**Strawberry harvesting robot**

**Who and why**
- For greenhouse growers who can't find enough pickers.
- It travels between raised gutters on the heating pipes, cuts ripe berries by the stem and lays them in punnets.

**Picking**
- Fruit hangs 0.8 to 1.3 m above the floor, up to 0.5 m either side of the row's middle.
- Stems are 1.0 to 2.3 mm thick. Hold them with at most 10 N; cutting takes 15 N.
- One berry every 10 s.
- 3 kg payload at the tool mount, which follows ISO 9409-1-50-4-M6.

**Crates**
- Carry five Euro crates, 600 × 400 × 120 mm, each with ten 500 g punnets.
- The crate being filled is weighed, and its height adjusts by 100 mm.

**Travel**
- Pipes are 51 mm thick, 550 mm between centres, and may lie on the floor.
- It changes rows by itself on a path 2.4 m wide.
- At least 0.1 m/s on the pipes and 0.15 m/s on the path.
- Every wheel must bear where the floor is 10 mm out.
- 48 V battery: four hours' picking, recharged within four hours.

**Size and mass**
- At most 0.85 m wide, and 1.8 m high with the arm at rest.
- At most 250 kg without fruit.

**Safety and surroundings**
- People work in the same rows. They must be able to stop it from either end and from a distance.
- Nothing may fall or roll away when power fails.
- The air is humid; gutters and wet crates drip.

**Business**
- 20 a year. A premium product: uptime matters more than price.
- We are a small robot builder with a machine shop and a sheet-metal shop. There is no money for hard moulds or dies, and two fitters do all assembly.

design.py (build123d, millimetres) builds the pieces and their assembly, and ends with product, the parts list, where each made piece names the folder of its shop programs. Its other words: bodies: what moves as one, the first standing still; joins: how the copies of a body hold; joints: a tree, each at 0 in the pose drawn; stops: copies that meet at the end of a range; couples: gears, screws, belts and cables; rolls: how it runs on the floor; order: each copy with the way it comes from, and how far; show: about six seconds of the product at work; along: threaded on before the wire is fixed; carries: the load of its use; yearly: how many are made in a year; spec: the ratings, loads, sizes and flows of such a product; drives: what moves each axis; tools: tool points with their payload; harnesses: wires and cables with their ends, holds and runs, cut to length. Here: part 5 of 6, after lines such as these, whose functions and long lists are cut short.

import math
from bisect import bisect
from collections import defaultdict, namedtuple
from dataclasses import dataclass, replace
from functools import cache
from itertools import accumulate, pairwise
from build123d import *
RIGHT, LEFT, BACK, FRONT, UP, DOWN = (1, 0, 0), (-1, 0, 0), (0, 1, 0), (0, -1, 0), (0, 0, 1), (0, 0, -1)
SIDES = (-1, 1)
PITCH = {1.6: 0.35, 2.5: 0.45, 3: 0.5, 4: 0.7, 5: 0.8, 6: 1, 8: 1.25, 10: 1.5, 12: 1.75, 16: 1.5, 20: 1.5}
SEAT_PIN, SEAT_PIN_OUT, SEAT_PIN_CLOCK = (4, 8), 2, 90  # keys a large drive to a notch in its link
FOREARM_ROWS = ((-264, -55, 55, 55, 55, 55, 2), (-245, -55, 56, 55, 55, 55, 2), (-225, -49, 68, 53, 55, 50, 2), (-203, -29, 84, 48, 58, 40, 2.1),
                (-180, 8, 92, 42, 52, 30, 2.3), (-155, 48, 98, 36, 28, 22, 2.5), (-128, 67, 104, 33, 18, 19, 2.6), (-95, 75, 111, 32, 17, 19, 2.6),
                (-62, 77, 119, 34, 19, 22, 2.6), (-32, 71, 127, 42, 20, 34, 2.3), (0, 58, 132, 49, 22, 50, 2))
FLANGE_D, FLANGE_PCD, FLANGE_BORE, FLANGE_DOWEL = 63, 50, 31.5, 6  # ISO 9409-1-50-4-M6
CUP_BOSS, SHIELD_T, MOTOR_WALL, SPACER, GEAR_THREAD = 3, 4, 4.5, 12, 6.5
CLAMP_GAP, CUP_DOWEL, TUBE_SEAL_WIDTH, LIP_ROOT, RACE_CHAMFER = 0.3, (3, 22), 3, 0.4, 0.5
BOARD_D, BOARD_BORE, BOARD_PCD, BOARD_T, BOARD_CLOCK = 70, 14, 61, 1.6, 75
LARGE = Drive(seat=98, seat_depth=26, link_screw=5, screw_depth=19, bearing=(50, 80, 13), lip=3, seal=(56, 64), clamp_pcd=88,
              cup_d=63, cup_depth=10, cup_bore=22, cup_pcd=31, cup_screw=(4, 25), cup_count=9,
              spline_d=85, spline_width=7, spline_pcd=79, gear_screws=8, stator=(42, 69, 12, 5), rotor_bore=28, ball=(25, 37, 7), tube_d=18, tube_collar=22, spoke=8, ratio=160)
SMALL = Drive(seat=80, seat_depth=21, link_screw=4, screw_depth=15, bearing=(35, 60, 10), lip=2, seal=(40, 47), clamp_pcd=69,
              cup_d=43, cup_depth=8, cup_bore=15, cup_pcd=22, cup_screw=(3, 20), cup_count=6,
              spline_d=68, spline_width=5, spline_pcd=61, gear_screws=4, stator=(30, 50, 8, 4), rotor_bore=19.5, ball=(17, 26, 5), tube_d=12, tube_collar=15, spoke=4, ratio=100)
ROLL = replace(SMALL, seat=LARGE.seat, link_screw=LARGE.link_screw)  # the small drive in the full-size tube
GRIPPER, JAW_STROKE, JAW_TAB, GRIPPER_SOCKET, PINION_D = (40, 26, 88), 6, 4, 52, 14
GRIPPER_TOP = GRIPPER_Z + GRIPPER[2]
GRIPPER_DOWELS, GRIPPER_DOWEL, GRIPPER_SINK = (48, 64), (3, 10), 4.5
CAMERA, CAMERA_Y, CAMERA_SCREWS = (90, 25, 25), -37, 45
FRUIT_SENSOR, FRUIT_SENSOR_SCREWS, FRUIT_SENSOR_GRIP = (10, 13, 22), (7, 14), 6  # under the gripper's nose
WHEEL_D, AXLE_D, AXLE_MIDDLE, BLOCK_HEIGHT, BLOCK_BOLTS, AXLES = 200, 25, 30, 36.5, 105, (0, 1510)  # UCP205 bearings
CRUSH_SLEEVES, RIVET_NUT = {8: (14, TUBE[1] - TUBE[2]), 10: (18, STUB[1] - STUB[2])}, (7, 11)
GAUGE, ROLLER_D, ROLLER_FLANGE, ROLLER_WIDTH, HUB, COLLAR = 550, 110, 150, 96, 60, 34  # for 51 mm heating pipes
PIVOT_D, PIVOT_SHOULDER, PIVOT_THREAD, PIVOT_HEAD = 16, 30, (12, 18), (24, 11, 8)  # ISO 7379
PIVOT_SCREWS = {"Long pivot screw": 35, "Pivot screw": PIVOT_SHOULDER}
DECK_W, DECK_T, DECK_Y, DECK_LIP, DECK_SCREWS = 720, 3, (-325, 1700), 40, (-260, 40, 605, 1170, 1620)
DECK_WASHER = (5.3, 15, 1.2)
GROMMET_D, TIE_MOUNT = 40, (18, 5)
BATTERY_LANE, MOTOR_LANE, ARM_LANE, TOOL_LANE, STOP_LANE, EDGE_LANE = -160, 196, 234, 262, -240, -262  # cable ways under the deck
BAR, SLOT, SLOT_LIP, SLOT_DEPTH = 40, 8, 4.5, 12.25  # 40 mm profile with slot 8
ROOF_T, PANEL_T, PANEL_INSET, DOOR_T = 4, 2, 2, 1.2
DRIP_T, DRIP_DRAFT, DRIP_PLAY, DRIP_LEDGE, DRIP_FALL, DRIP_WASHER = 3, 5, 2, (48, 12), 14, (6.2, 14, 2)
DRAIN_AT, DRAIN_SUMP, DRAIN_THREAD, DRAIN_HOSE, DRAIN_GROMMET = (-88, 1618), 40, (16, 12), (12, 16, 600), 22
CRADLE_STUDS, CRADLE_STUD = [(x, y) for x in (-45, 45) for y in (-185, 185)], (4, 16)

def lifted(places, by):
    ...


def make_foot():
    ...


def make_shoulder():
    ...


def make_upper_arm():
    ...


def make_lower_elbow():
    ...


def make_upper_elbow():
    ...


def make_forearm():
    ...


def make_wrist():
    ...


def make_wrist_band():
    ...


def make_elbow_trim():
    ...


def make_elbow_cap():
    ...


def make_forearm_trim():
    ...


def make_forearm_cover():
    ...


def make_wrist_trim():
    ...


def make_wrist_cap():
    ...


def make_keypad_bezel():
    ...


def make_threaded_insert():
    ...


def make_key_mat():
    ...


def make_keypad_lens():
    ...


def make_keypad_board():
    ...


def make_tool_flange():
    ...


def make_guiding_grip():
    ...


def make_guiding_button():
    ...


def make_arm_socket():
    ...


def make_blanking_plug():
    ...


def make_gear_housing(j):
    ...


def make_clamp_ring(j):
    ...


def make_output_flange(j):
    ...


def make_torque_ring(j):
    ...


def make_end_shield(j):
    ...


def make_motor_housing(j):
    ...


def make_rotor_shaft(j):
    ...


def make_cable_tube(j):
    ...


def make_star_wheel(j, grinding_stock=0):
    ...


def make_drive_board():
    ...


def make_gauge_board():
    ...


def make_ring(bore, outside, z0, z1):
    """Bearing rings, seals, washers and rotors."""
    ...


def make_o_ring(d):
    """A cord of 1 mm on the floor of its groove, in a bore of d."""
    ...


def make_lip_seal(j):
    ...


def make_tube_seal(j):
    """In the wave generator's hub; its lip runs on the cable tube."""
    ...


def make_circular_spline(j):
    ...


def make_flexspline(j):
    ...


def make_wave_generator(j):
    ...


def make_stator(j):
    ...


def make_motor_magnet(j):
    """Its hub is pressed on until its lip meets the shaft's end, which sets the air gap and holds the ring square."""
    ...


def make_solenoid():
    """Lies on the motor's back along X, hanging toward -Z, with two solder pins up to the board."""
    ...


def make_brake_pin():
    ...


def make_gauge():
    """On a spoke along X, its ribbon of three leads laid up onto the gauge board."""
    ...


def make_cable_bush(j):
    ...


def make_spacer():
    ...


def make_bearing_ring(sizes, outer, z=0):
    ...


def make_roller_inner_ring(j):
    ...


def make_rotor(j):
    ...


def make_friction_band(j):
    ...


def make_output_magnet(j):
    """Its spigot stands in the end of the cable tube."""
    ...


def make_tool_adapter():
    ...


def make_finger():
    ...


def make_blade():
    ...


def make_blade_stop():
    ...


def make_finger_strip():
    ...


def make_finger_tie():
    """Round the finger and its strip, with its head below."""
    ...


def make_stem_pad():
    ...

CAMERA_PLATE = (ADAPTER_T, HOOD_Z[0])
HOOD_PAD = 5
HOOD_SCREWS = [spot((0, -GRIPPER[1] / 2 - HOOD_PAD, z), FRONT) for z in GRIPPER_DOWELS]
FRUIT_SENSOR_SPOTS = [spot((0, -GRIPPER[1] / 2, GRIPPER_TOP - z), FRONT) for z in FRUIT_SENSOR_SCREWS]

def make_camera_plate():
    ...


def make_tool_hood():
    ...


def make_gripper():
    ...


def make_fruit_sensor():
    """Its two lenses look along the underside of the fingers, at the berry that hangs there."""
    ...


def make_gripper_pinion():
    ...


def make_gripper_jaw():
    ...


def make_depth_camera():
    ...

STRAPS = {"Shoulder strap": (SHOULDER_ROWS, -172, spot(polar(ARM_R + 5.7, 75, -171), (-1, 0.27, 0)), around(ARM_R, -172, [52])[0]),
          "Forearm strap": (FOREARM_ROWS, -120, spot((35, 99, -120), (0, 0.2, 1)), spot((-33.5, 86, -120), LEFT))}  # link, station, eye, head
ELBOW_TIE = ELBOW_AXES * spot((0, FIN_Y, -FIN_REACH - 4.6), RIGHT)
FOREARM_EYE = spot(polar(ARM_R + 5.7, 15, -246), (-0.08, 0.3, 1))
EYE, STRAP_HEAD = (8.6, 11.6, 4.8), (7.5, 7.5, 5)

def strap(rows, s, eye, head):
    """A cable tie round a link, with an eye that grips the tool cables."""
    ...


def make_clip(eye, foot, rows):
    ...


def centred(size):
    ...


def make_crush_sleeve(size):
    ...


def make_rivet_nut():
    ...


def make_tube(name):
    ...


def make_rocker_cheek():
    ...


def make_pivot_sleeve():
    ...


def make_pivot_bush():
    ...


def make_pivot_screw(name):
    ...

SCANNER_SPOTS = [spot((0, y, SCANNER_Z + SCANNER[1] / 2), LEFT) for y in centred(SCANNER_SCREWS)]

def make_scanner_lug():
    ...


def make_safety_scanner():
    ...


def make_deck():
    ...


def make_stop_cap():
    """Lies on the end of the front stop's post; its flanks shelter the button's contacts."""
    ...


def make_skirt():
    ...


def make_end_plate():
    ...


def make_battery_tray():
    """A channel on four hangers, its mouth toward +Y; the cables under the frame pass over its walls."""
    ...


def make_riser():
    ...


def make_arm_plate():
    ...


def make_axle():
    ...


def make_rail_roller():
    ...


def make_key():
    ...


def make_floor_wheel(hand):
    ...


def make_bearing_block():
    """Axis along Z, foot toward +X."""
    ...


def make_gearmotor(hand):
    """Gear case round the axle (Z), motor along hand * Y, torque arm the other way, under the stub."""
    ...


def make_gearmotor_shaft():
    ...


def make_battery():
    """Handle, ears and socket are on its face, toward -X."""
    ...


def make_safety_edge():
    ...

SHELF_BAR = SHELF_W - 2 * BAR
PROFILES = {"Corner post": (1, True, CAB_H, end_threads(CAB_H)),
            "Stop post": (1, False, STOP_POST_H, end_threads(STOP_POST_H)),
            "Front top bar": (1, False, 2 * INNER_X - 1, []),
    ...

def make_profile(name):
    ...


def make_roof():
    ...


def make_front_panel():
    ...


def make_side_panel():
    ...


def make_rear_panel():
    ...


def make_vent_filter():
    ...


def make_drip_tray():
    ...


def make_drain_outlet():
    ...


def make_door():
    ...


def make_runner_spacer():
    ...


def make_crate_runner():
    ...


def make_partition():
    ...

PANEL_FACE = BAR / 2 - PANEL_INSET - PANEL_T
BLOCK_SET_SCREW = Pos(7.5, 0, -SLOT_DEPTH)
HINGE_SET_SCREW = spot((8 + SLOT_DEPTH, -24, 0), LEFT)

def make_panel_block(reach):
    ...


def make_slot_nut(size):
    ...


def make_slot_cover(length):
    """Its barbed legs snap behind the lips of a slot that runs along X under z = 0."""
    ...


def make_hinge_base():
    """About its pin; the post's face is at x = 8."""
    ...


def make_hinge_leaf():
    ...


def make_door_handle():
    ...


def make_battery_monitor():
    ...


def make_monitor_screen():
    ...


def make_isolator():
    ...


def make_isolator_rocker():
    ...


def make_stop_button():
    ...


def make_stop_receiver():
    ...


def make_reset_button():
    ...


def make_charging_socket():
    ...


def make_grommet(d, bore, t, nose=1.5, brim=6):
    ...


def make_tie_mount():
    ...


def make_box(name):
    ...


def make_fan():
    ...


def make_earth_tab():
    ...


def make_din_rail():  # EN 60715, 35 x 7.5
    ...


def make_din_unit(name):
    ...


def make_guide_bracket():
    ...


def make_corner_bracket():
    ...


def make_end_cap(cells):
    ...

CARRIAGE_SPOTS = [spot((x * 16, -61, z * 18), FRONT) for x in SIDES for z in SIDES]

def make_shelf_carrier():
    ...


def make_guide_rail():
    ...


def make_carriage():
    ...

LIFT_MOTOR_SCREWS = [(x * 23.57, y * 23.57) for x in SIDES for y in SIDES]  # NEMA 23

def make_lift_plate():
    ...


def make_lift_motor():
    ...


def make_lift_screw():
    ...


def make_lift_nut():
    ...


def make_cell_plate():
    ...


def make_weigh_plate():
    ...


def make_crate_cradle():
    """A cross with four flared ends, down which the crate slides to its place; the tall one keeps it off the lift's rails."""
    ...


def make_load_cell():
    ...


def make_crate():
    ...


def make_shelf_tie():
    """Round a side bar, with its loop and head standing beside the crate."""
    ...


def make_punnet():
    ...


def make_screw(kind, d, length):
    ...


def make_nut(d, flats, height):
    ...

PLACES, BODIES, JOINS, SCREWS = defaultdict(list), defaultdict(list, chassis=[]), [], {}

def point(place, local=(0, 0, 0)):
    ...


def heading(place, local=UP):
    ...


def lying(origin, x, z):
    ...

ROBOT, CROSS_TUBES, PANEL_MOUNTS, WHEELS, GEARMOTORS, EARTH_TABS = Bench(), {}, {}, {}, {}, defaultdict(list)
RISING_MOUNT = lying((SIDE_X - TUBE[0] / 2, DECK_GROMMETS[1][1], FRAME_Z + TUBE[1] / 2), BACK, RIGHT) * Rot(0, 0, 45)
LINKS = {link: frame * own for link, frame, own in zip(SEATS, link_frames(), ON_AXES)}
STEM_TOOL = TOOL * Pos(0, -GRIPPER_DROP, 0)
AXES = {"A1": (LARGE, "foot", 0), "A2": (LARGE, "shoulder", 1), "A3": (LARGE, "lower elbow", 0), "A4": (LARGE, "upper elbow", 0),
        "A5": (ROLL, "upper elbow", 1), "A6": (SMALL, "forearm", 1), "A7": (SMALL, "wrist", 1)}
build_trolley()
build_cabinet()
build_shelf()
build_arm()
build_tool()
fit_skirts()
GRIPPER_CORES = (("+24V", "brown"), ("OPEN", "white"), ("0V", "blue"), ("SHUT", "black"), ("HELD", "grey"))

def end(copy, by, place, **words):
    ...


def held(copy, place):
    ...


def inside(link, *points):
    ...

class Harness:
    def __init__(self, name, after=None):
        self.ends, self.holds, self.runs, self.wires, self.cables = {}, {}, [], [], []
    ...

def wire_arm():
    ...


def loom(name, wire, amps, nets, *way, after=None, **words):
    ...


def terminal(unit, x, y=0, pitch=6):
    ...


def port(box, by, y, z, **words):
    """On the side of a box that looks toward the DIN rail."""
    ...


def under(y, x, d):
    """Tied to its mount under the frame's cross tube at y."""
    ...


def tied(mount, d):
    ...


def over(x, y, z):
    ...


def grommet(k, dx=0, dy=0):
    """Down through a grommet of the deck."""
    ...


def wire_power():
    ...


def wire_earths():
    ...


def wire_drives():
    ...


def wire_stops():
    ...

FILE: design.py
def wire_tool():
    h = Harness("Tool")
    h.ends.update(io=terminal("Safety relay", -28, 20, 5), usb=port("Computer", "USB-A", -12, 155),
                  gripper=end("Gripper-1", "M8 5", STEM_TOOL * lying((GRIPPER[0] / 2, 0, GRIPPER_SOCKET), BACK, RIGHT), exit=heading(STEM_TOOL)),
                  camera=end("Depth camera-1", "USB-C", STEM_TOOL * lying((CAMERA[0] / 2, CAMERA_Y, CAMERA_PLATE[1] + 10), BACK, RIGHT), exit=heading(STEM_TOOL)))
    tubes, lane, fin = (1360, 895, 500, 150), TOOL_LANE, LINKS["lower elbow"] * ELBOW_TIE
    h.holds.update({f"t{y}": under(y, lane, EYE[0]) for y in tubes}, fork={"at": grommet(4)[0], "along": UP}, elbow={"tie": "Elbow trim-1", "at": point(fin), "along": heading(fin)},
                   **{link: held(f"{name}-1", LINKS[link] * STRAPS[name][2]) for name, link in zip(STRAPS, ("shoulder", "forearm"))})
    h.holds.update(guard={"at": (-152, 70, 1188), "along": (0.45, -0.3, 0.85)}, neck={"at": (-134, 55, 1218), "along": (0.45, -0.45, 0.8)},  # the ends of the camera cable's free-hanging orange coupling
                   rise=tied(RISING_MOUNT, EYE[0]), cuff=held("Forearm clip-1", LINKS["forearm"] * FOREARM_EYE))
    ties = [stop for a, b in pairwise(tubes) for stop in (a - b + 2, f"t{b}")]
    h.runs += [["io", 515, over(-40, 1560, 250), over(45, 1470, 230), "fork"], ["usb", 185, "fork"],
               {"via": ["fork", 335, (110, 1465, 255), (200, 1470, 250), (255, 1420, 228), f"t{tubes[0]}", *ties, 202, "rise", 560, grommet(1)[0], (235, -10, 430), (110, 90, 520), "shoulder",
                        900, (90, -50, 510), (150, -90, 450), (140, -170, 400), (50, -215, 405), (45, -205, 480), (98, -195, 560), (134, -235, 665), (146, -270, 750), "elbow",
                        520, (40, -185, 852), (55, -100, 880), (110, -50, 915), (135, -120, 960), "cuff", 166, *inside("forearm", (51, 48, -200), (40, 78, -160)), "forearm"], "cover": "ties"},
               ["forearm", 610, (-55, -100, 1180), (-140, -40, 1170), (-185, 80, 1165), (-185, 190, 1185), (-140, 150, 1228), "gripper"],
               ["forearm", 590, (-50, -95, 1185), (-120, -20, 1180), (-175, 110, 1165), (-190, 190, 1150), (-175, 100, 1150), "guard"], {"via": ["guard", 39, "neck"], "cover": "orange conduit 10"},
               ["neck", 64, "camera"]]
    h.cables += [{"kind": "5x0.09 robot cable", "d": 3.9, "from": "io", "to": "gripper",
                  "cores": [[net if net in ("0V", "HELD") else f"SAFE {net}", str(k + 1), str(k + 1), colour, 0.2] for k, (net, colour) in enumerate(GRIPPER_CORES)]},
                 {"kind": "black active USB 3 robot cable, repeater in the plug, AWG20 supply cores", "d": 4.6, "from": "usb", "to": "camera", "amps": 0.7}]  # loses 0.22 V
    below = STEM_TOOL * Pos(0, -GRIPPER[1] / 2, GRIPPER_TOP - FRUIT_SENSOR[2] + 3)
    loom("Fruit sensor", "AWG28 PTFE", 0.02, GRIPPER_CORES[::2], end("Fruit sensor-1", "lead", below * lying((-FRUIT_SENSOR[0] / 2, -10, 0), UP, LEFT)), 32, point(below, (-14, -13, 3)),
         end("Gripper-1", "JST GH 3", below * lying((-14, 0, 13), RIGHT, FRONT)), cover="sleeve")


wire_arm()
wire_power()
wire_earths()
wire_drives()
wire_stops()
wire_tool()

if __name__ == "__main__":
    assembly = Compound(children=[
        PLACES["Foot"][0] * make_foot(),  # Foot-1
        PLACES["Shoulder"][0] * make_shoulder(),  # Shoulder-1
        PLACES["Upper arm"][0] * make_upper_arm(),  # Upper arm-1
        PLACES["Lower elbow"][0] * make_lower_elbow(),  # Lower elbow-1
        PLACES["Upper elbow"][0] * make_upper_elbow(),  # Upper elbow-1
        PLACES["Forearm"][0] * make_forearm(),  # Forearm-1
        PLACES["Wrist"][0] * make_wrist(),  # Wrist-1
        *[place * make_elbow_trim() for place in PLACES["Elbow trim"]],  # Elbow trim
        *[place * make_elbow_cap() for place in PLACES["Elbow cap"]],  # Elbow cap
        PLACES["Forearm trim"][0] * make_forearm_trim(),  # Forearm trim-1
        PLACES["Forearm cover"][0] * make_forearm_cover(),  # Forearm cover-1
        PLACES["Wrist trim"][0] * make_wrist_trim(),  # Wrist trim-1
        PLACES["Wrist cap"][0] * make_wrist_cap(),  # Wrist cap-1
        PLACES["Keypad bezel"][0] * make_keypad_bezel(),  # Keypad bezel-1
        PLACES["Key mat"][0] * make_key_mat(),  # Key mat-1
        PLACES["Keypad lens"][0] * make_keypad_lens(),  # Keypad lens-1
        PLACES["Keypad board"][0] * make_keypad_board(),  # Keypad board-1
        PLACES["Guiding grip"][0] * make_guiding_grip(),  # Guiding grip-1
        *[place * make_drive_board() for place in PLACES["Drive board"]],  # Drive board
        PLACES["Tool hood"][0] * make_tool_hood(),  # Tool hood-1
        *[place * make_stem_pad() for place in PLACES["Stem pad"]],  # Stem pad
        PLACES["Blade"][0] * make_blade(),  # Blade-1
        PLACES["Wrist band"][0] * make_wrist_band(),  # Wrist band-1
        PLACES["Tool flange"][0] * make_tool_flange(),  # Tool flange-1
        PLACES["Tool adapter"][0] * make_tool_adapter(),  # Tool adapter-1
        PLACES["Camera plate"][0] * make_camera_plate(),  # Camera plate-1
        PLACES["Finger strip"][0] * make_finger_strip(),  # Finger strip-1
        PLACES["Finger tie"][0] * make_finger_tie(),  # Finger tie-1
        *[place * make_ring(0, GRIPPER_DOWEL[0], 0, GRIPPER_DOWEL[1]) for place in PLACES["Gripper dowel"]],  # Gripper dowel
        *[place * make_finger() for place in PLACES["Finger"]],  # Finger
        PLACES["Blade stop"][0] * make_blade_stop(),  # Blade stop-1
        *[place * make_gear_housing(LARGE) for place in PLACES["Large gear housing"]],  # Large gear housing
        *[place * make_torque_ring(LARGE) for place in PLACES["Large torque ring"]],  # Large torque ring
        *[place * make_gear_housing(SMALL) for place in PLACES["Small gear housing"]],  # Small gear housing
        *[place * make_torque_ring(SMALL) for place in PLACES["Small torque ring"]],  # Small torque ring
        PLACES["Forearm gear housing"][0] * make_gear_housing(ROLL),  # Forearm gear housing-1
        PLACES["Forearm torque ring"][0] * make_torque_ring(ROLL),  # Forearm torque ring-1
        *[place * make_clamp_ring(LARGE) for place in PLACES["Large clamp ring"]],  # Large clamp ring
        *[place * make_output_flange(LARGE) for place in PLACES["Large output flange"]],  # Large output flange
        *[place * make_end_shield(LARGE) for place in PLACES["Large end shield"]],  # Large end shield
        *[place * make_motor_housing(LARGE) for place in PLACES["Large motor housing"]],  # Large motor housing
        *[place * make_cable_tube(LARGE) for place in PLACES["Large cable tube"]],  # Large cable tube
        *[place * make_rotor_shaft(LARGE) for place in PLACES["Large rotor shaft"]],  # Large rotor shaft
        *[place * make_star_wheel(LARGE) for place in PLACES["Large star wheel"]],  # Large star wheel
        *[place * make_bearing_ring(LARGE.bearing, True, -LARGE.bearing[2]) for place in PLACES["Large roller outer ring"]],  # Large roller outer ring
        *[place * make_roller_inner_ring(LARGE) for place in PLACES["Large roller inner ring"]],  # Large roller inner ring
        *[place * make_bearing_ring(LARGE.ball, True) for place in PLACES["Large ball outer ring"]],  # Large ball outer ring
        *[place * make_bearing_ring(LARGE.ball, False) for place in PLACES["Large ball inner ring"]],  # Large ball inner ring
        *[place * make_circular_spline(LARGE) for place in PLACES["Large circular spline"]],  # Large circular spline
        *[place * make_flexspline(LARGE) for place in PLACES["Large flexspline"]],  # Large flexspline
        *[place * make_wave_generator(LARGE) for place in PLACES["Large wave generator"]],  # Large wave generator
        *[place * make_stator(LARGE) for place in PLACES["Large stator"]],  # Large stator
        *[place * make_rotor(LARGE) for place in PLACES["Large rotor"]],  # Large rotor
        *[place * make_lip_seal(LARGE) for place in PLACES["Large lip seal"]],  # Large lip seal
        *[place * make_tube_seal(LARGE) for place in PLACES["Large tube seal"]],  # Large tube seal
        *[place * make_o_ring(LARGE.bearing[0]) for place in PLACES["Large flange O-ring"]],  # Large flange O-ring
        *[place * make_o_ring(LARGE.spline_d) for place in PLACES["Large shield O-ring"]],  # Large shield O-ring
        *[place * make_friction_band(LARGE) for place in PLACES["Large friction band"]],  # Large friction band
        *[place * make_motor_magnet(LARGE) for place in PLACES["Large motor magnet"]],  # Large motor magnet
        *[place * make_output_magnet(LARGE) for place in PLACES["Large output magnet"]],  # Large output magnet
        *[place * make_cable_bush(LARGE) for place in PLACES["Large cable bush"]],  # Large cable bush
        *[place * make_clamp_ring(SMALL) for place in PLACES["Small clamp ring"]],  # Small clamp ring
        *[place * make_output_flange(SMALL) for place in PLACES["Small output flange"]],  # Small output flange
        *[place * make_end_shield(SMALL) for place in PLACES["Small end shield"]],  # Small end shield
        *[place * make_motor_housing(SMALL) for place in PLACES["Small motor housing"]],  # Small motor housing
        *[place * make_cable_tube(SMALL) for place in PLACES["Small cable tube"]],  # Small cable tube
        *[place * make_rotor_shaft(SMALL) for place in PLACES["Small rotor shaft"]],  # Small rotor shaft
        *[place * make_star_wheel(SMALL) for place in PLACES["Small star wheel"]],  # Small star wheel
        *[place * make_bearing_ring(SMALL.bearing, True, -SMALL.bearing[2]) for place in PLACES["Small roller outer ring"]],  # Small roller outer ring
        *[place * make_roller_inner_ring(SMALL) for place in PLACES["Small roller inner ring"]],  # Small roller inner ring
        *[place * make_bearing_ring(SMALL.ball, True) for place in PLACES["Small ball outer ring"]],  # Small ball outer ring
        *[place * make_bearing_ring(SMALL.ball, False) for place in PLACES["Small ball inner ring"]],  # Small ball inner ring
        *[place * make_circular_spline(SMALL) for place in PLACES["Small circular spline"]],  # Small circular spline
        *[place * make_flexspline(SMALL) for place in PLACES["Small flexspline"]],  # Small flexspline
        *[place * make_wave_generator(SMALL) for place in PLACES["Small wave generator"]],  # Small wave generator
        *[place * make_stator(SMALL) for place in PLACES["Small stator"]],  # Small stator
        *[place * make_rotor(SMALL) for place in PLACES["Small rotor"]],  # Small rotor
        *[place * make_lip_seal(SMALL) for place in PLACES["Small lip seal"]],  # Small lip seal
        *[place * make_tube_seal(SMALL) for place in PLACES["Small tube seal"]],  # Small tube seal
        *[place * make_o_ring(SMALL.bearing[0]) for place in PLACES["Small flange O-ring"]],  # Small flange O-ring
        *[place * make_o_ring(SMALL.spline_d) for place in PLACES["Small shield O-ring"]],  # Small shield O-ring
        *[place * make_friction_band(SMALL) for place in PLACES["Small friction band"]],  # Small friction band
        *[place * make_motor_magnet(SMALL) for place in PLACES["Small motor magnet"]],  # Small motor magnet
        *[place * make_output_magnet(SMALL) for place in PLACES["Small output magnet"]],  # Small output magnet
        *[place * make_cable_bush(SMALL) for place in PLACES["Small cable bush"]],  # Small cable bush
        *[place * make_solenoid() for place in PLACES["Brake solenoid"]],  # Brake solenoid
        *[place * make_brake_pin() for place in PLACES["Brake pin"]],  # Brake pin
        *[place * make_gauge() for place in PLACES["Strain gauge"]],  # Strain gauge
        *[place * make_gauge_board() for place in PLACES["Gauge board"]],  # Gauge board
        *[place * make_grommet(BOARD_BORE, BOARD_BORE - 6.5, BOARD_T, 0.8, 3) for place in PLACES["Board grommet"]],  # Board grommet
        *[place * make_ring(0, CUP_DOWEL[0], 0, CUP_DOWEL[1]) for place in PLACES["Cup dowel"]],  # Cup dowel
        *[place * make_ring(0, SEAT_PIN[0], 0, SEAT_PIN[1]) for place in PLACES["Seat pin"]],  # Seat pin
        *[place * make_spacer() for place in PLACES["Board spacer"]],  # Board spacer
        *[place * make_threaded_insert() for place in PLACES["Threaded insert"]],  # Threaded insert
        PLACES["Guiding button"][0] * make_guiding_button(),  # Guiding button-1
        PLACES["Arm socket"][0] * make_arm_socket(),  # Arm socket-1
        PLACES["Blanking plug"][0] * make_blanking_plug(),  # Blanking plug-1
        PLACES["Flange dowel"][0] * make_ring(0, FLANGE_DOWEL, 0, 12),  # Flange dowel-1
        PLACES["Gripper"][0] * make_gripper(),  # Gripper-1
        PLACES["Gripper pinion"][0] * make_gripper_pinion(),  # Gripper pinion-1
        *[place * make_gripper_jaw() for place in PLACES["Gripper jaw"]],  # Gripper jaw
        PLACES["Depth camera"][0] * make_depth_camera(),  # Depth camera-1
        PLACES["Fruit sensor"][0] * make_fruit_sensor(),  # Fruit sensor-1
        PLACES["Forearm clip"][0] * make_clip(FOREARM_EYE, LEFT, FOREARM_ROWS),  # Forearm clip-1
        PLACES["Shoulder strap"][0] * strap(*STRAPS["Shoulder strap"]),  # Shoulder strap-1
        PLACES["Forearm strap"][0] * strap(*STRAPS["Forearm strap"]),  # Forearm strap-1
        *[place * make_tube("Side tube") for place in PLACES["Side tube"]],  # Side tube
        *[place * make_tube("Arm tube") for place in PLACES["Arm tube"]],  # Arm tube
        *[place * make_tube("Post tube") for place in PLACES["Post tube"]],  # Post tube
        *[place * make_tube("Tray tube") for place in PLACES["Tray tube"]],  # Tray tube
        *[place * make_tube("Axle stub") for place in PLACES["Axle stub"]],  # Axle stub
        *[place * make_tube("Rocker stub") for place in PLACES["Rocker stub"]],  # Rocker stub
        *[place * make_rocker_cheek() for place in PLACES["Rocker cheek"]],  # Rocker cheek
        *[place * make_pivot_sleeve() for place in PLACES["Pivot sleeve"]],  # Pivot sleeve
        *[place * make_pivot_bush() for place in PLACES["Pivot bush"]],  # Pivot bush
        PLACES["Pivot screw"][0] * make_pivot_screw("Pivot screw"),  # Pivot screw-1
        PLACES["Long pivot screw"][0] * make_pivot_screw("Long pivot screw"),  # Long pivot screw-1
        *[place * make_scanner_lug() for place in PLACES["Scanner lug"]],  # Scanner lug
        *[place * make_safety_scanner() for place in PLACES["Safety scanner"]],  # Safety scanner
        PLACES["Rail camera"][0] * make_depth_camera(),  # Rail camera-1
        PLACES["Deck"][0] * make_deck(),  # Deck-1
        *[place * make_skirt() for place in PLACES["Skirt"]],  # Skirt
        *[place * make_end_plate() for place in PLACES["End plate"]],  # End plate
        PLACES["Front panel"][0] * make_front_panel(),  # Front panel-1
        PLACES["Roof"][0] * make_roof(),  # Roof-1
        PLACES["Stop cap"][0] * make_stop_cap(),  # Stop cap-1
        PLACES["Stop post"][0] * make_profile("Stop post"),  # Stop post-1
        *[place * make_side_panel() for place in PLACES["Side panel"]],  # Side panel
        PLACES["Rear panel"][0] * make_rear_panel(),  # Rear panel-1
        PLACES["Drip tray"][0] * make_drip_tray(),  # Drip tray-1
        PLACES["Drain outlet"][0] * make_drain_outlet(),  # Drain outlet-1
        PLACES["Drain nut"][0] * make_nut(DRAIN_THREAD[0], 22, 5),  # Drain nut-1
        PLACES["Drain hose"][0] * make_ring(*DRAIN_HOSE[:2], -DRAIN_HOSE[2], 0),  # Drain hose-1
        PLACES["Drain grommet"][0] * make_grommet(DRAIN_GROMMET, DRAIN_HOSE[1] - 0.2, DECK_T),  # Drain grommet-1
        *[place * make_ring(*DRIP_WASHER[:2], 0, DRIP_WASHER[2]) for place in PLACES["Sealing washer"]],  # Sealing washer
        PLACES["Partition"][0] * make_partition(),  # Partition-1
        PLACES["Reset button"][0] * make_reset_button(),  # Reset button-1
        PLACES["Charging socket"][0] * make_charging_socket(),  # Charging socket-1
        PLACES["Vent filter"][0] * make_vent_filter(),  # Vent filter-1
        PLACES["Stop receiver"][0] * make_stop_receiver(),  # Stop receiver-1
        PLACES["Top slot cover"][0] * make_slot_cover(PROFILES["Front top bar"][2]),  # Top slot cover-1
        PLACES["Shelf slot cover"][0] * make_slot_cover(SHELF_BAR - 1),  # Shelf slot cover-1
        *[place * make_runner_spacer() for place in PLACES["Runner spacer"]],  # Runner spacer
        PLACES["Door"][0] * make_door(),  # Door-1
        PLACES["Battery tray"][0] * make_battery_tray(),  # Battery tray-1
        *[place * make_crush_sleeve(8) for place in PLACES["Frame sleeve"]],  # Frame sleeve
        *[place * make_crush_sleeve(10) for place in PLACES["Stub sleeve"]],  # Stub sleeve
        *[place * make_rivet_nut() for place in PLACES["Rivet nut"]],  # Rivet nut
        *[place * make_riser() for place in PLACES["Riser"]],  # Riser
        PLACES["Arm plate"][0] * make_arm_plate(),  # Arm plate-1
        *[place * make_axle() for place in PLACES["Axle"]],  # Axle
        *[place * make_rail_roller() for place in PLACES["Rail roller"]],  # Rail roller
        *[place * make_profile("Corner post") for place in PLACES["Corner post"]],  # Corner post
        *[place * make_profile("Front top bar") for place in PLACES["Front top bar"]],  # Front top bar
        *[place * make_profile("Side top bar") for place in PLACES["Side top bar"]],  # Side top bar
        *[place * make_profile("Shelf guide") for place in PLACES["Shelf guide"]],  # Shelf guide
        *[place * make_profile("Shelf arm") for place in PLACES["Shelf arm"]],  # Shelf arm
        *[place * make_profile("Shelf cross bar") for place in PLACES["Shelf cross bar"]],  # Shelf cross bar
        *[place * make_profile("Shelf side bar") for place in PLACES["Shelf side bar"]],  # Shelf side bar
        *[place * make_crate_runner() for place in PLACES["Crate runner"]],  # Crate runner
        *[place * make_shelf_carrier() for place in PLACES["Shelf carrier"]],  # Shelf carrier
        PLACES["Lift plate"][0] * make_lift_plate(),  # Lift plate-1
        PLACES["Cell plate"][0] * make_cell_plate(),  # Cell plate-1
        PLACES["Weigh plate"][0] * make_weigh_plate(),  # Weigh plate-1
        *[place * make_key() for place in PLACES["Key"]],  # Key
        *[place * make_gearmotor(-1) for place in PLACES["Left-hand gearmotor"]],  # Left-hand gearmotor
        *[place * make_gearmotor(1) for place in PLACES["Right-hand gearmotor"]],  # Right-hand gearmotor
        *[place * make_gearmotor_shaft() for place in PLACES["Gearmotor shaft"]],  # Gearmotor shaft
        *[place * make_bearing_block() for place in PLACES["Bearing block"]],  # Bearing block
        *[place * make_ring(AXLE_D, 34, 0, COLLAR) for place in PLACES["Bearing collar"]],  # Bearing collar
        *[place * make_floor_wheel(-1) for place in PLACES["Left-hand floor wheel"]],  # Left-hand floor wheel
        *[place * make_floor_wheel(1) for place in PLACES["Right-hand floor wheel"]],  # Right-hand floor wheel
        *[place * make_ring(*DECK_WASHER[:2], 0, DECK_WASHER[2]) for place in PLACES["Deck washer"]],  # Deck washer
        *[place * make_ring(8.4, 40, 0, 3) for place in PLACES["Axle washer"]],  # Axle washer
        PLACES["Battery"][0] * make_battery(),  # Battery-1
        *[place * make_safety_edge() for place in PLACES["Safety edge"]],  # Safety edge
        *[place * make_grommet(GROMMET_D, GROMMET_D - 5, DECK_T) for place in PLACES["Deck grommet"]],  # Deck grommet
        PLACES["Panel grommet"][0] * make_grommet(10, 3.8, PANEL_T),  # Panel grommet-1
        *[place * make_stop_button() for place in PLACES["Stop button"]],  # Stop button
        *[place * make_nut(22, 27, 5) for place in PLACES["Stop button nut"]],  # Stop button nut
        PLACES["Arm controller"][0] * make_box("Arm controller"),  # Arm controller-1
        PLACES["Inverter"][0] * make_box("Inverter"),  # Inverter-1
        PLACES["Computer"][0] * make_box("Computer"),  # Computer-1
        PLACES["Breaker"][0] * make_din_unit("Breaker"),  # Breaker-1
        PLACES["Battery terminals"][0] * make_din_unit("Battery terminals"),  # Battery terminals-1
        PLACES["Contactor"][0] * make_din_unit("Contactor"),  # Contactor-1
        PLACES["Drive terminals"][0] * make_din_unit("Drive terminals"),  # Drive terminals-1
        PLACES["Lift driver"][0] * make_din_unit("Lift driver"),  # Lift driver-1
        PLACES["Converter"][0] * make_din_unit("Converter"),  # Converter-1
        PLACES["Control terminals"][0] * make_din_unit("Control terminals"),  # Control terminals-1
        PLACES["Safety relay"][0] * make_din_unit("Safety relay"),  # Safety relay-1
        PLACES["Fan"][0] * make_fan(),  # Fan-1

        *[place * make_earth_tab() for place in PLACES["Earth tab"]],  # Earth tab
        PLACES["DIN rail"][0] * make_din_rail(),  # DIN rail-1
        *[place * make_panel_block(12) for place in PLACES["Panel block"]],  # Panel block
        *[place * make_panel_block(30) for place in PLACES["Long panel block"]],  # Long panel block
        PLACES["Door catch"][0] * make_panel_block(0),  # Door catch-1
        *[place * make_ring(0, 5, 0, 16) for place in PLACES["Set screw"]],  # Set screw
        *[place * make_slot_nut(4) for place in PLACES["Slot nut M4"]],  # Slot nut M4
        *[place * make_slot_nut(5) for place in PLACES["Slot nut M5"]],  # Slot nut M5
        *[place * make_slot_nut(6) for place in PLACES["Slot nut M6"]],  # Slot nut M6
        *[place * make_slot_nut(8) for place in PLACES["Slot nut M8"]],  # Slot nut M8
        *[place * make_hinge_base() for place in PLACES["Hinge base"]],  # Hinge base
        *[place * make_hinge_leaf() for place in PLACES["Hinge leaf"]],  # Hinge leaf
        PLACES["Door handle"][0] * make_door_handle(),  # Door handle-1
        PLACES["Battery monitor"][0] * make_battery_monitor(),  # Battery monitor-1
        PLACES["Monitor screen"][0] * make_monitor_screen(),  # Monitor screen-1
        PLACES["Isolator"][0] * make_isolator(),  # Isolator-1
        PLACES["Isolator rocker"][0] * make_isolator_rocker(),  # Isolator rocker-1
        *[place * make_crate() for place in PLACES["Crate"]],  # Crate
        *[place * make_shelf_tie() for place in PLACES["Shelf tie"]],  # Shelf tie
        *[place * make_punnet() for place in PLACES["Punnet"]],  # Punnet
        PLACES["Crate cradle"][0] * make_crate_cradle(),  # Crate cradle-1
        *[place * make_ring(0, CRADLE_STUD[0], 0, CRADLE_STUD[1]) for place in PLACES["Clinch stud"]],  # Clinch stud
        *[place * make_guide_bracket() for place in PLACES["Guide bracket"]],  # Guide bracket
        *[place * make_corner_bracket() for place in PLACES["Corner bracket"]],  # Corner bracket
        *[place * make_end_cap(1) for place in PLACES["End cap"]],  # End cap
        *[place * make_end_cap(2) for place in PLACES["Tall end cap"]],  # Tall end cap
        *[place * make_guide_rail() for place in PLACES["Guide rail"]],  # Guide rail
        *[place * make_carriage() for place in PLACES["Carriage"]],  # Carriage
        PLACES["Lift motor"][0] * make_lift_motor(),  # Lift motor-1
        PLACES["Lift screw"][0] * make_lift_screw(),  # Lift screw-1
        PLACES["Lift nut"][0] * make_lift_nut(),  # Lift nut-1
        PLACES["Load cell"][0] * make_load_cell(),  # Load cell-1
        *[place * make_nut(4, 7, 5) for place in PLACES["Lock nut M4"]],  # Lock nut M4
        *[place * make_nut(6, 10, 7) for place in PLACES["Lock nut M6"]],  # Lock nut M6
        *[place * make_nut(8, 13, 9.2) for place in PLACES["Lock nut M8"]],  # Lock nut M8
        *[place * make_nut(10, 16, 11.4) for place in PLACES["Lock nut M10"]],  # Lock nut M10
        *[place * make_tie_mount() for place in PLACES["Tie mount"]],  # Tie mount
        *[place * make_screw("Button", 3, 6) for place in PLACES["Button screw M3x6"]],  # Button screw M3x6
        *[place * make_screw("Button", 3, 8) for place in PLACES["Button screw M3x8"]],  # Button screw M3x8
        *[place * make_screw("Button", 3, 10) for place in PLACES["Button screw M3x10"]],  # Button screw M3x10
        *[place * make_screw("Button", 5, 8) for place in PLACES["Button screw M5x8"]],  # Button screw M5x8
        *[place * make_screw("Button", 5, 12) for place in PLACES["Button screw M5x12"]],  # Button screw M5x12
        *[place * make_screw("Button", 6, 16) for place in PLACES["Button screw M6x16"]],  # Button screw M6x16
        *[place * make_screw("Button", 6, 20) for place in PLACES["Button screw M6x20"]],  # Button screw M6x20
        *[place * make_screw("Button", 6, 35) for place in PLACES["Button screw M6x35"]],  # Button screw M6x35
        *[place * make_screw("Button", 8, 16) for place in PLACES["Button screw M8x16"]],  # Button screw M8x16
        *[place * make_screw("Button", 8, 20) for place in PLACES["Button screw M8x20"]],  # Button screw M8x20
        *[place * make_screw("Button", 8, 60) for place in PLACES["Button screw M8x60"]],  # Button screw M8x60
        *[place * make_screw("Button", 8, 90) for place in PLACES["Button screw M8x90"]],  # Button screw M8x90
        *[place * make_screw("Cap", 1.6, 3) for place in PLACES["Cap screw M1.6x3"]],  # Cap screw M1.6x3
        *[place * make_screw("Cap", 1.6, 4) for place in PLACES["Cap screw M1.6x4"]],  # Cap screw M1.6x4
        *[place * make_screw("Cap", 2.5, 6) for place in PLACES["Cap screw M2.5x6"]],  # Cap screw M2.5x6
        *[place * make_screw("Cap", 3, 8) for place in PLACES["Cap screw M3x8"]],  # Cap screw M3x8
        *[place * make_screw("Cap", 4, 30) for place in PLACES["Cap screw M4x30"]],  # Cap screw M4x30
        *[place * make_screw("Gear", 3, 20) for place in PLACES["Gear screw M3x20"]],  # Gear screw M3x20
        *[place * make_screw("Gear", 3, 22) for place in PLACES["Gear screw M3x22"]],  # Gear screw M3x22
        *[place * make_screw("Gear", 4, 25) for place in PLACES["Gear screw M4x25"]],  # Gear screw M4x25
        *[place * make_screw("Cap", 4, 40) for place in PLACES["Cap screw M4x40"]],  # Cap screw M4x40
        *[place * make_screw("Cap", 5, 10) for place in PLACES["Cap screw M5x10"]],  # Cap screw M5x10
        *[place * make_screw("Cap", 5, 12) for place in PLACES["Cap screw M5x12"]],  # Cap screw M5x12
        *[place * make_screw("Cap", 5, 16) for place in PLACES["Cap screw M5x16"]],  # Cap screw M5x16
        *[place * make_screw("Cap", 5, 20) for place in PLACES["Cap screw M5x20"]],  # Cap screw M5x20
        *[place * make_screw("Cap", 6, 35) for place in PLACES["Cap screw M6x35"]],  # Cap screw M6x35
        *[place * make_screw("Cap", 8, 16) for place in PLACES["Cap screw M8x16"]],  # Cap screw M8x16
        *[place * make_screw("Cap", 8, 25) for place in PLACES["Cap screw M8x25"]],  # Cap screw M8x25
        *[place * make_screw("Cap", 8, 80) for place in PLACES["Cap screw M8x80"]],  # Cap screw M8x80
        *[place * make_screw("Cap", 8, 150) for place in PLACES["Cap screw M8x150"]],  # Cap screw M8x150
        *[place * make_screw("Cap", 10, 130) for place in PLACES["Cap screw M10x130"]],  # Cap screw M10x130
        *[place * make_screw("Countersunk", 3, 6) for place in PLACES["Countersunk screw M3x6"]],  # Countersunk screw M3x6
        *[place * make_screw("Countersunk", 3, 12) for place in PLACES["Countersunk screw M3x12"]],  # Countersunk screw M3x12
        *[place * make_screw("Countersunk", 4, 12) for place in PLACES["Countersunk screw M4x12"]],  # Countersunk screw M4x12
        *[place * make_screw("Countersunk", 5, 16) for place in PLACES["Countersunk screw M5x16"]],  # Countersunk screw M5x16
        *[place * make_screw("Countersunk", 6, 16) for place in PLACES["Countersunk screw M6x16"]],  # Countersunk screw M6x16
        *[place * make_screw("Pan", 2.2, 6.5) for place in PLACES["Pan screw 2.2x6.5"]],  # Pan screw 2.2x6.5
        *[place * make_screw("Panel", 6, 12) for place in PLACES["Panel screw M6x12"]],  # Panel screw M6x12
        *[place * make_screw("Knob", 6, 12) for place in PLACES["Knob screw M6x12"]],  # Knob screw M6x12
        *[place * make_screw("Thumb", 5, 12) for place in PLACES["Thumb screw M5x12"]],  # Thumb screw M5x12
    ])


def made(name, material, finish, **words):
    return name, {"folder": name.lower().replace(" ", "_"), "material": material, "finish": finish, **words}


def bought(name, what, finish=None, grams=None, **words):
    return name, {key: value for key, value in {"bought": what, "finish": finish, "grams": grams, **words}.items() if value}


def thread(d, start, end, male=False):
    return {"male": male, "d": d, "pitch": PITCH[d], "from": list(start), "to": list(end)}


def arm(*angles):
    return dict(zip(AXES, angles))


def set_thread(place):
    return thread(5, point(place, (0, 0, SLOT_DEPTH - 8)), point(place, (0, 0, 20)))


CAST = "aluminium A356"  # solution-treated and aged to T6 before machining
ALU, SHEET, EXTRUDED = "aluminium 6061-T6", "aluminium 5052-H32", "aluminium 6063-T6"
STRONG_ALU, STEEL, SHEET_STEEL, SHAFT_STEEL = "aluminium 7075-T6", "mild steel S235", "steel DC01", "alloy steel 42CrMo4"
STAINLESS, HARD_STAINLESS, ACETAL = "stainless steel 304", "stainless steel 420", "acetal (POM)"
ROLLERS = {LARGE: "crossed roller bearing 50x80x13", SMALL: "crossed roller bearing 35x60x10"}
BALLS = {LARGE: "sealed ball bearing 6805-2RS, 25x37x7", SMALL: "sealed ball bearing 6803-2RS, 17x26x5"}
GEAR = {LARGE: f"strain wave gear set, flat, size 25, {LARGE.ratio}:1", SMALL: f"strain wave gear set, flat, size 17, {SMALL.ratio}:1, wide flange"}
MOTOR = {LARGE: "frameless brushless motor 69x12, 18 poles, 48 V 335 W, 0.8 Nm, peak 2.2 Nm, 0.09 Nm/A, solder pins",
         SMALL: "frameless brushless motor 50x8, 18 poles, 48 V 85 W, 0.27 Nm, peak 0.9 Nm, 0.09 Nm/A, solder pins"}
MOTOR_CODE, OUTPUT_CODE = "nonius magnet ring 42.5 mm, 3 x 16/15 pole pairs, on steel hub", "nonius magnet ring 29 mm, 32/31 pole pairs, on steel hub"
SOLENOID = "locking solenoid 12 V 2 W, pin sprung out, stroke 3.5 mm, solder pins"
JAW_DRIVE = "parallel gripper actuator, servo motor with rack and pinion, self-locking without power, hand release button, 24 V 5 W, 6 mm a jaw, with sensor socket"
TRAVEL_DRIVE = "hollow-shaft hypoid servo gearmotor 48 V 60 W with brake, hand release, encoder and CANopen driver, 100:1"
MECANUM = "mecanum wheel 200x60, 100 kg, polyurethane barrels, bore 25 with keyway"
LIFT_DRIVE = "NEMA 23 stepper motor 48 V 2.8 A with brake, absolute multi-turn encoder, lead screw Tr10x2 and nut"
LINEAR_GUIDE = "linear ball guide HGH20CA, 218 mm, with end stops"
DOOR_HINGE = "clamping door hinge for slot 8, opens 90 degrees"
MONITOR = "snap-in battery monitor 48 V with display"
MAIN_SWITCH = "snap-in battery isolator switch 48 V 40 A"
CAMERA_THREADS = [thread(3, (x, 0, 0), (x, 0, 5)) for x in centred(CAMERA_SCREWS)]

product = {
    "name": "Strawberry harvesting robot",
    "yearly": 20,
    "pieces": dict([
        made("Foot", CAST, "#f1f1ef paint"),
        made("Shoulder", CAST, "#f1f1ef paint"),
        made("Upper arm", CAST, "#f1f1ef paint"),
        made("Lower elbow", CAST, "#f1f1ef paint"),
        made("Upper elbow", CAST, "#f1f1ef paint"),
        made("Forearm", CAST, "#f1f1ef paint"),
        made("Wrist", CAST, "#f1f1ef paint"),
        made("Elbow trim", "resin", "#5f6164 plastic"),
        made("Elbow cap", "resin", "#f1f1ef plastic"),
        made("Forearm trim", "resin", "#77797c plastic"),
        made("Forearm cover", "resin", "#f1f1ef plastic"),
        made("Wrist trim", "resin", "#5f6164 plastic"),
        made("Wrist cap", "resin", "#f1f1ef plastic"),
        made("Keypad bezel", "resin", "#5f6164 plastic"),
        made("Key mat", "silicone", "#54565c plastic"),
        made("Keypad lens", "acrylic", "#cfe0f5 plastic"),
        made("Keypad board", "FR4", "green"),
        made("Guiding grip", "resin", "#f1f1ef plastic"),
        made("Drive board", "FR4", "green"),
        made("Tool hood", "ASA", "black plastic"),
        made("Stem pad", "silicone", "#d9a7a7 plastic"),
        made("Blade", "stainless steel 420", "stainless steel"),
        made("Wrist band", STAINLESS, "stainless steel"),
        made("Tool flange", ALU, "aluminium"),
        made("Tool adapter", ALU, "aluminium"),
        made("Camera plate", ALU, "aluminium"),
        made("Finger", HARD_STAINLESS, "stainless steel"),
        made("Blade stop", ACETAL, "black plastic"),
        made("Finger strip", "ABS", "black plastic"),
        bought("Finger tie", "cable tie 2.5 mm", "black plastic", 0.1, material="PA6", flexible=True),
        bought("Gripper dowel", "ISO2338 3x10"),
        made("Large gear housing", ALU, "aluminium"),
        made("Large torque ring", STRONG_ALU, "aluminium"),
        made("Small gear housing", ALU, "aluminium"),
        made("Small torque ring", STRONG_ALU, "aluminium"),
        made("Forearm gear housing", ALU, "aluminium"),
        made("Forearm torque ring", STRONG_ALU, "aluminium"),
        made("Large clamp ring", ALU, "aluminium"),
        made("Large output flange", SHAFT_STEEL, "steel"),  # bar as sold, quenched and tempered; it lies in the gear's grease
        made("Large end shield", ALU, "aluminium"),
        made("Large motor housing", ALU, "aluminium"),
        made("Large cable tube", ALU, "aluminium"),
        made("Large rotor shaft", SHAFT_STEEL, "steel"),
        made("Large star wheel", "spring steel", "blackened steel"),
        bought("Large roller outer ring", ROLLERS[LARGE], "steel", 175),
        bought("Large roller inner ring", ROLLERS[LARGE], "steel", 115),
        bought("Large ball outer ring", BALLS[LARGE], "steel", 13),
        bought("Large ball inner ring", BALLS[LARGE], "steel", 9),
        bought("Large circular spline", GEAR[LARGE], "steel", 130),
        bought("Large flexspline", GEAR[LARGE], "steel", 45),
        bought("Large wave generator", GEAR[LARGE], "steel", 95),
        bought("Large stator", MOTOR[LARGE], "copper", 180),
        bought("Large rotor", MOTOR[LARGE], "blackened steel", 55),
        bought("Large lip seal", "rotary shaft seal 56x64x4", "black rubber", material="rubber NBR"),
        bought("Large tube seal", "rotary shaft seal 18x24x3", "black rubber", material="rubber NBR"),
        bought("Large flange O-ring", "ORING 48x1"),
        bought("Large shield O-ring", "ORING 83x1"),
        bought("Large friction band", "corrugated friction band 23x1.5, slips at 0.7 Nm", "steel", material="spring steel", flexible=True),
        bought("Large motor magnet", f"{MOTOR_CODE}, bore 23 with stop lip", "blackened steel", 22),
        bought("Large output magnet", f"{OUTPUT_CODE}, spigot 16", "blackened steel", 5),
        bought("Large cable bush", "slit cable grommet for a 17 mm bore", "black rubber", material="silicone"),
        made("Small clamp ring", ALU, "aluminium"),
        made("Small output flange", STRONG_ALU, "aluminium"),
        made("Small end shield", ALU, "aluminium"),
        made("Small motor housing", ALU, "aluminium"),
        made("Small cable tube", ALU, "aluminium"),
        made("Small rotor shaft", SHAFT_STEEL, "steel"),
        made("Small star wheel", "spring steel", "blackened steel"),
        bought("Small roller outer ring", ROLLERS[SMALL], "steel", 75),
        bought("Small roller inner ring", ROLLERS[SMALL], "steel", 55),
        bought("Small ball outer ring", BALLS[SMALL], "steel", 5),
        bought("Small ball inner ring", BALLS[SMALL], "steel", 3),
        bought("Small circular spline", GEAR[SMALL], "steel", 75),
        bought("Small flexspline", GEAR[SMALL], "steel", 20),
        bought("Small wave generator", GEAR[SMALL], "steel", 35),
        bought("Small stator", MOTOR[SMALL], "copper", 65),
        bought("Small rotor", MOTOR[SMALL], "blackened steel", 21),
        bought("Small lip seal", "rotary shaft seal 40x47x4", "black rubber", material="rubber NBR"),
        bought("Small tube seal", "rotary shaft seal 12x16x3", "black rubber", material="rubber NBR"),
        bought("Small flange O-ring", "ORING 33x1"),
        bought("Small shield O-ring", "ORING 66x1"),
        bought("Small friction band", "corrugated friction band 15x1.5, slips at 0.2 Nm", "steel", material="spring steel", flexible=True),
        bought("Small motor magnet", f"{MOTOR_CODE}, bore 15 with stop lip", "blackened steel", 27),
        bought("Small output magnet", f"{OUTPUT_CODE}, spigot 10", "blackened steel", 6),
        bought("Small cable bush", "slit cable grommet for a 10 mm bore", "black rubber", material="silicone"),
        bought("Brake solenoid", SOLENOID, "zinc steel", 8),
        bought("Brake pin", SOLENOID, "steel", 1),
        bought("Strain gauge", "strain gauge half bridge 2 x 1000 ohm, shear pattern, ribbon leads", "#c98a2b plastic", 0.02),
        made("Gauge board", "FR4", "green"),
        bought("Board grommet", "snap grommet 14 mm", "black rubber", material="silicone"),
        bought("Cup dowel", "ISO2338 3x22"),
        bought("Seat pin", "ISO2338 4x8"),
        bought("Board spacer", "hexagon spacer M3x12 male-female", "brass", 2, threads=[thread(3, (0, 0, 0), (0, 0, -4), True), thread(3, (0, 0, SPACER), (0, 0, SPACER - 6))]),
        bought("Threaded insert", "flanged knurled brass insert M3", "brass", 0.3, threads=[thread(3, (0, 0, -2.9), (0, 0, 1))]),
        bought("Guiding button", "rectangular push button 20x9, 12 V 50 mA", "#5f6164 plastic", 3),
        bought("Arm socket", "M23 panel socket, 8 pins, 20 A, thread M20x1.5", "chrome", 45, threads=[thread(20, (0, 0, 0), (0, 0, -22), True)]),
        bought("Blanking plug", "blanking plug M16x1.5", "chrome", 15, threads=[thread(16, (0, 0, 0), (0, 0, -10), True)]),
        bought("Flange dowel", "ISO2338 6x12"),
        bought("Gripper", JAW_DRIVE, "#2a2a2c paint", 315,
               threads=[thread(3, point(p), point(p, (0, 0, -depth))) for places, depth in ((lifted(HOOD_SCREWS, -HOOD_PAD), 7), (FRUIT_SENSOR_SPOTS, 5)) for p in places]),
        bought("Fruit sensor", "miniature reflective light sensor 24 V with lead, range 100 mm", "#2a2a2c plastic", 4),
        bought("Gripper pinion", JAW_DRIVE, "steel", 25),
        bought("Gripper jaw", JAW_DRIVE, "steel", 15),
        bought("Depth camera", "stereo depth camera 90x25x25, USB-C 5 V 3.5 W", "aluminium", 72, threads=CAMERA_THREADS),
        bought("Forearm clip", "self-adhesive cable clip 8 mm, white", "white plastic", 1, material="PA6"),
        bought("Shoulder strap", "cable tie 4.8 mm with cable eye", "black plastic", 2, material="PA6", flexible=True),
        bought("Forearm strap", "cable tie 4.8 mm with cable eye", "black plastic", 2, material="PA6", flexible=True),
        made("Side tube", STEEL, "grey paint"),
        made("Arm tube", STEEL, "grey paint"),
        made("Post tube", STEEL, "grey paint"),
        made("Tray tube", STEEL, "grey paint"),
        made("Axle stub", STEEL, "grey paint"),
        made("Rocker stub", STEEL, "grey paint"),
        made("Rocker cheek", STEEL, "grey paint"),
        made("Pivot sleeve", STEEL, "grey paint"),
        made("Scanner lug", STEEL, "grey paint"),
        bought("Pivot bush", "flanged polymer plain bearing 16x18x6", "#4a4d52 plastic", 1),
        *(bought(name, f"stainless shoulder screw ISO 7379 {PIVOT_D}x{shoulder}, M{PIVOT_THREAD[0]}", "stainless steel", material=STAINLESS,
                 threads=[thread(PIVOT_THREAD[0], (0, 0, -shoulder), (0, 0, -shoulder - PIVOT_THREAD[1]), True)]) for name, shoulder in PIVOT_SCREWS.items()),
        bought("Safety scanner", "safety laser scanner 270 degrees, 24 V 6 W, two safety outputs, field set 150 mm beyond skirt and bumper", "#e6c319 plastic", 500,
               threads=[thread(5, point(p), point(p, (0, 0, -8))) for p in SCANNER_SPOTS]),
        bought("Rail camera", "sealed stereo depth camera 90x25x25 with USB lead, 5 V 3.5 W", "aluminium", 90, threads=CAMERA_THREADS),
        made("Deck", SHEET, "#d3d5dc paint"),
        made("Skirt", SHEET, "#d3d5dc paint"),
        made("End plate", SHEET, "#d3d5dc paint"),
        made("Front panel", SHEET, "#d3d5dc paint"),
        made("Roof", SHEET, "#f1f1ef paint"),
        made("Stop cap", SHEET, "#e6c319 paint"),
        made("Side panel", SHEET, "#d3d5dc paint"),
        made("Rear panel", SHEET, "#d3d5dc paint"),
        made("Drip tray", "ABS", "#d3d5dc plastic"),  # flame-retardant sheet
        made("Partition", SHEET, "#d3d5dc paint"),
        bought("Drain outlet", "tank outlet M16x1.5 with gasket and 12 mm hose tail", "black plastic", 5, material="PP", threads=[thread(DRAIN_THREAD[0], (0, 0, 0), (0, 0, -DRAIN_THREAD[1]), True)]),
        bought("Drain nut", "plastic lock nut M16x1.5", "black plastic", 1.5, material="PA6", threads=[thread(DRAIN_THREAD[0], (0, 0, 0), (0, 0, 5))]),
        bought("Drain hose", "hose 12x16, 600 mm", "black rubber", material="rubber EPDM"),
        bought("Drain grommet", "snap grommet 22 mm", "black rubber", material="rubber EPDM"),
        bought("Sealing washer", "stainless sealing washer 6.2x14 with bonded EPDM face", "stainless steel", 1),
        made("Door", SHEET_STEEL, "#d3d5dc paint"),
        made("Battery tray", SHEET_STEEL, "grey paint"),
        made("Frame sleeve", STEEL, "grey paint"),
        made("Stub sleeve", STEEL, "grey paint"),
        bought("Rivet nut", "flush knurled rivet nut M5", "zinc steel", 2, threads=[thread(5, (0, 0, 0), (0, 0, -RIVET_NUT[1]))]),
        made("Riser", ALU, "aluminium"),
        made("Arm plate", ALU, "#d3d5dc paint"),
        made("Axle", "steel C45", "zinc steel"),
        made("Rail roller", ACETAL, "white plastic"),
        made("Corner post", EXTRUDED, "aluminium"),
        made("Stop post", EXTRUDED, "aluminium"),
        made("Front top bar", EXTRUDED, "aluminium"),
        made("Side top bar", EXTRUDED, "aluminium"),
        made("Shelf guide", EXTRUDED, "aluminium"),
        made("Shelf arm", EXTRUDED, "aluminium"),
        made("Shelf cross bar", EXTRUDED, "aluminium"),
        made("Shelf side bar", EXTRUDED, "aluminium"),
        made("Crate runner", EXTRUDED, "aluminium"),
        made("Runner spacer", ALU, "aluminium"),
        made("Shelf carrier", ALU, "black anodised aluminium"),
        made("Lift plate", STEEL, "zinc steel"),
        made("Cell plate", STEEL, "zinc steel"),
        made("Weigh plate", ALU, "black paint"),
        bought("Key", "parallel key DIN 6885 A 8x7x40", "steel", 17),
        bought("Left-hand gearmotor", TRAVEL_DRIVE, "#30343a paint", 2700),
        bought("Right-hand gearmotor", TRAVEL_DRIVE, "#30343a paint", 2700),
        bought("Gearmotor shaft", TRAVEL_DRIVE, "steel", 600),
        bought("Bearing block", "pillow block bearing UCP205", "#2f5f8a paint", 620),
        bought("Bearing collar", "pillow block bearing UCP205", "steel", 130),
        bought("Left-hand floor wheel", f"{MECANUM}, left-hand", "#b5792a plastic", 2200),
        bought("Right-hand floor wheel", f"{MECANUM}, right-hand", "#b5792a plastic", 2200),
        bought("Deck washer", "wide washer 5.3x15x1.2", "zinc steel", 1.5),
        bought("Axle washer", "shaft end washer 8.4x40x3", "zinc steel", 28),
        bought("Battery", "slide-in LiFePO4 battery 48 V 30 Ah with BMS, thermistor, 30 A fuse, handle and ears", "#22252a plastic", 14000),
        bought("Safety edge", "safety bumper 640 mm on carrier, normally closed, 24 V", "black rubber", 900),
        bought("Deck grommet", "snap grommet 40 mm", "black rubber", material="rubber EPDM"),
        bought("Panel grommet", "snap grommet 10 mm", "black rubber", material="rubber EPDM"),
        bought("Stop button", "emergency stop button 22 mm, two normally closed contacts 24 V 3 A", "#c0281e plastic", 60, threads=[{**thread(20, (0, 0, 0), (0, 0, -42), True), "d": 22}]),
        bought("Stop button nut", "locking ring M22x1.5", "black plastic", 3, threads=[{**thread(20, (0, 0, 0), (0, 0, 5)), "d": 22}]),
        bought("Stop receiver", "radio emergency stop receiver 24 V with aerial, two safety contacts, and a transmitter for each worker's belt", "#e6c319 plastic", 180,
               threads=[{**thread(20, (0, 0, 0), (0, 0, -20), True), "d": 22}]),
        bought("Reset button", "sealed push button 22 mm, blue, normally open contact 24 V 3 A", "#2456b0 plastic", 35, threads=[{**thread(20, (0, 0, 0), (0, 0, -42), True), "d": 22}]),
        bought("Charging socket", "touch-proof charging socket 22 mm with cap, two poles 60 V 25 A and two pilot contacts", "black plastic", 35,
               threads=[{**thread(20, (0, 0, 0), (0, 0, -20), True), "d": 22}]),
        bought("Arm controller", "19 inch 2U industrial control computer with 48 V 11 A servo supply, brake chopper, two torque-off lines and terminated CAN FD port, 230 V 600 W", "#22252a paint", 7000),
        bought("Inverter", "sine inverter 48 V to 230 V 800 W with IEC outlet, 4 A output breaker and 30 mA RCD", "#2f5f8a paint", 3900),
        bought("Computer", "fanless GPU computer 24 V 60 W with CAN, USB and digital inputs and outputs", "#30343a paint", 2400),
        bought("Breaker", "DC circuit breaker 30 A 60 V, DIN rail", "#d8d8d4 plastic", 230),
        bought("Battery terminals", "fused distribution terminals 48 V, 30 A in, outlets 20, 15, 15, 6, 1 and 1 A, DIN rail", "#8d9094 plastic", 200),
        bought("Contactor", "redundant safety contactor 48 V DC 25 A, two in series with mirror contacts, coils 24 V, DIN rail", "#4a4d52 plastic", 960),
        bought("Drive terminals", "fused distribution terminals 48 V, three outlets 5 A, DIN rail", "#8d9094 plastic", 160),
        bought("Lift driver", "closed-loop stepper driver 48 V 4 A with CANopen, RS-485 encoder input and brake output, DIN rail", "#22252a plastic", 280),
        bought("Converter", "DC converter 48 V to 24 V 120 W, DIN rail", "#a9adb2 plastic", 510),
        bought("Control terminals", "fused distribution terminals 24 V, 6 A in, outlets 4, 2 and 1 A, DIN rail", "#8d9094 plastic", 150),
        bought("Safety relay", "modular two-channel safety relay 24 V with eight inputs, contactor feedback, monitored reset input, seven safety contacts, a signal contact and two through terminals, DIN rail",
               "#e6c319 plastic", 560),
        bought("Fan", "axial fan 80x25, 48 V 4 W, 68 m3/h, with finger guards", "black plastic", 120),
        bought("Earth tab", "aluminium weld-on earth tab 6.3x0.8", "aluminium", 0.4, material=SHEET),
        bought("Vent filter", "filter mat G3 304x90x5 with self-adhesive rim", "black rubber", 8),
        bought("Top slot cover", "cover strip for slot 8, 459 mm", "#c4c6c9 plastic", material="PP"),
        bought("Shelf slot cover", "cover strip for slot 8, 369 mm", "#c4c6c9 plastic", material="PP"),
        bought("DIN rail", "DIN rail 35x7.5, 570 mm", "zinc steel", 190),
        bought("Panel block", "clamping panel block for slot 8, nut M6 at 12 mm", "grey plastic", 16, threads=[thread(6, (0, PANEL_FACE, 12), (0, 2, 12)), set_thread(BLOCK_SET_SCREW)]),
        bought("Long panel block", "clamping panel block for slot 8, nut M6 at 30 mm", "grey plastic", 25, threads=[thread(6, (0, PANEL_FACE, 30), (0, 2, 30)), set_thread(BLOCK_SET_SCREW)]),
        bought("Door catch", "magnetic catch for slot 8, 20 N", "black plastic", 25, threads=[set_thread(BLOCK_SET_SCREW)]),
        bought("Set screw", "socket set screw M5x16, cup point", "zinc steel", 2, threads=[thread(5, (0, 0, 0), (0, 0, 16), True)]),
        bought("Slot nut M4", "T-slot nut, slot 8, M4", "zinc steel", 11, threads=[thread(4, (0, 0, -2), (0, 0, -11))]),
        bought("Slot nut M5", "T-slot nut, slot 8, M5", "zinc steel", 11, threads=[thread(5, (0, 0, -2), (0, 0, -11))]),
        bought("Slot nut M6", "T-slot nut, slot 8, M6", "zinc steel", 11, threads=[thread(6, (0, 0, -2), (0, 0, -11))]),
        bought("Slot nut M8", "T-slot nut, slot 8, M8", "zinc steel", 11, threads=[thread(8, (0, 0, -2), (0, 0, -11))]),
        bought("Hinge base", DOOR_HINGE, "black paint", 90, threads=[set_thread(HINGE_SET_SCREW)]),
        bought("Hinge leaf", DOOR_HINGE, "black paint", 55, threads=[thread(5, (-x, -6.8, 0), (-x, 2, 0)) for x in (24, 38)]),
        bought("Door handle", "bow handle 100 mm with M5 inserts", "black plastic", 35, threads=[thread(5, (0, side * 50, 0), (0, side * 50, 9)) for side in SIDES]),
        bought("Battery monitor", MONITOR, "#a4a7ab plastic", 110),
        bought("Monitor screen", MONITOR, "#2c7a45 plastic", 20),
        bought("Isolator", MAIN_SWITCH, "#a4a7ab plastic", 140),
        bought("Isolator rocker", MAIN_SWITCH, "#e08a2e plastic", 15),
        bought("Crate", "folding Euro crate 600x400x120", "#2b2c2c plastic", 1150, material="PP", prop=True),
        bought("Shelf tie", "cable tie 2.5 mm", "black plastic", 0.5, material="PA6", flexible=True),
        bought("Punnet", "berry punnet 500 g", "#d9dee0 plastic", 14, material="PET", prop=True),
        made("Crate cradle", SHEET, "black paint"),
        bought("Clinch stud", "STUD M4x16"),
        bought("Guide bracket", "die-cast profile bracket 175x80x40", "#77797c paint", 290),
        bought("Corner bracket", "die-cast profile bracket 36x36x28", "aluminium", 38),
        bought("End cap", "profile end cap 40x40", "black plastic", 6, material="PA6"),
        bought("Tall end cap", "profile end cap 40x80", "black plastic", 12, material="PA6"),
        bought("Guide rail", LINEAR_GUIDE, "steel", 480),
        bought("Carriage", LINEAR_GUIDE, "steel", 300, threads=[thread(5, point(p, (0, 0, -11)), point(p, (0, 0, -17))) for p in CARRIAGE_SPOTS]),
        bought("Lift motor", LIFT_DRIVE, "black paint", 1600, threads=[thread(4, (*p, 0), (*p, -9)) for p in LIFT_MOTOR_SCREWS]),
        bought("Lift screw", LIFT_DRIVE, "steel", 300),
        bought("Lift nut", LIFT_DRIVE, "brass", 30),
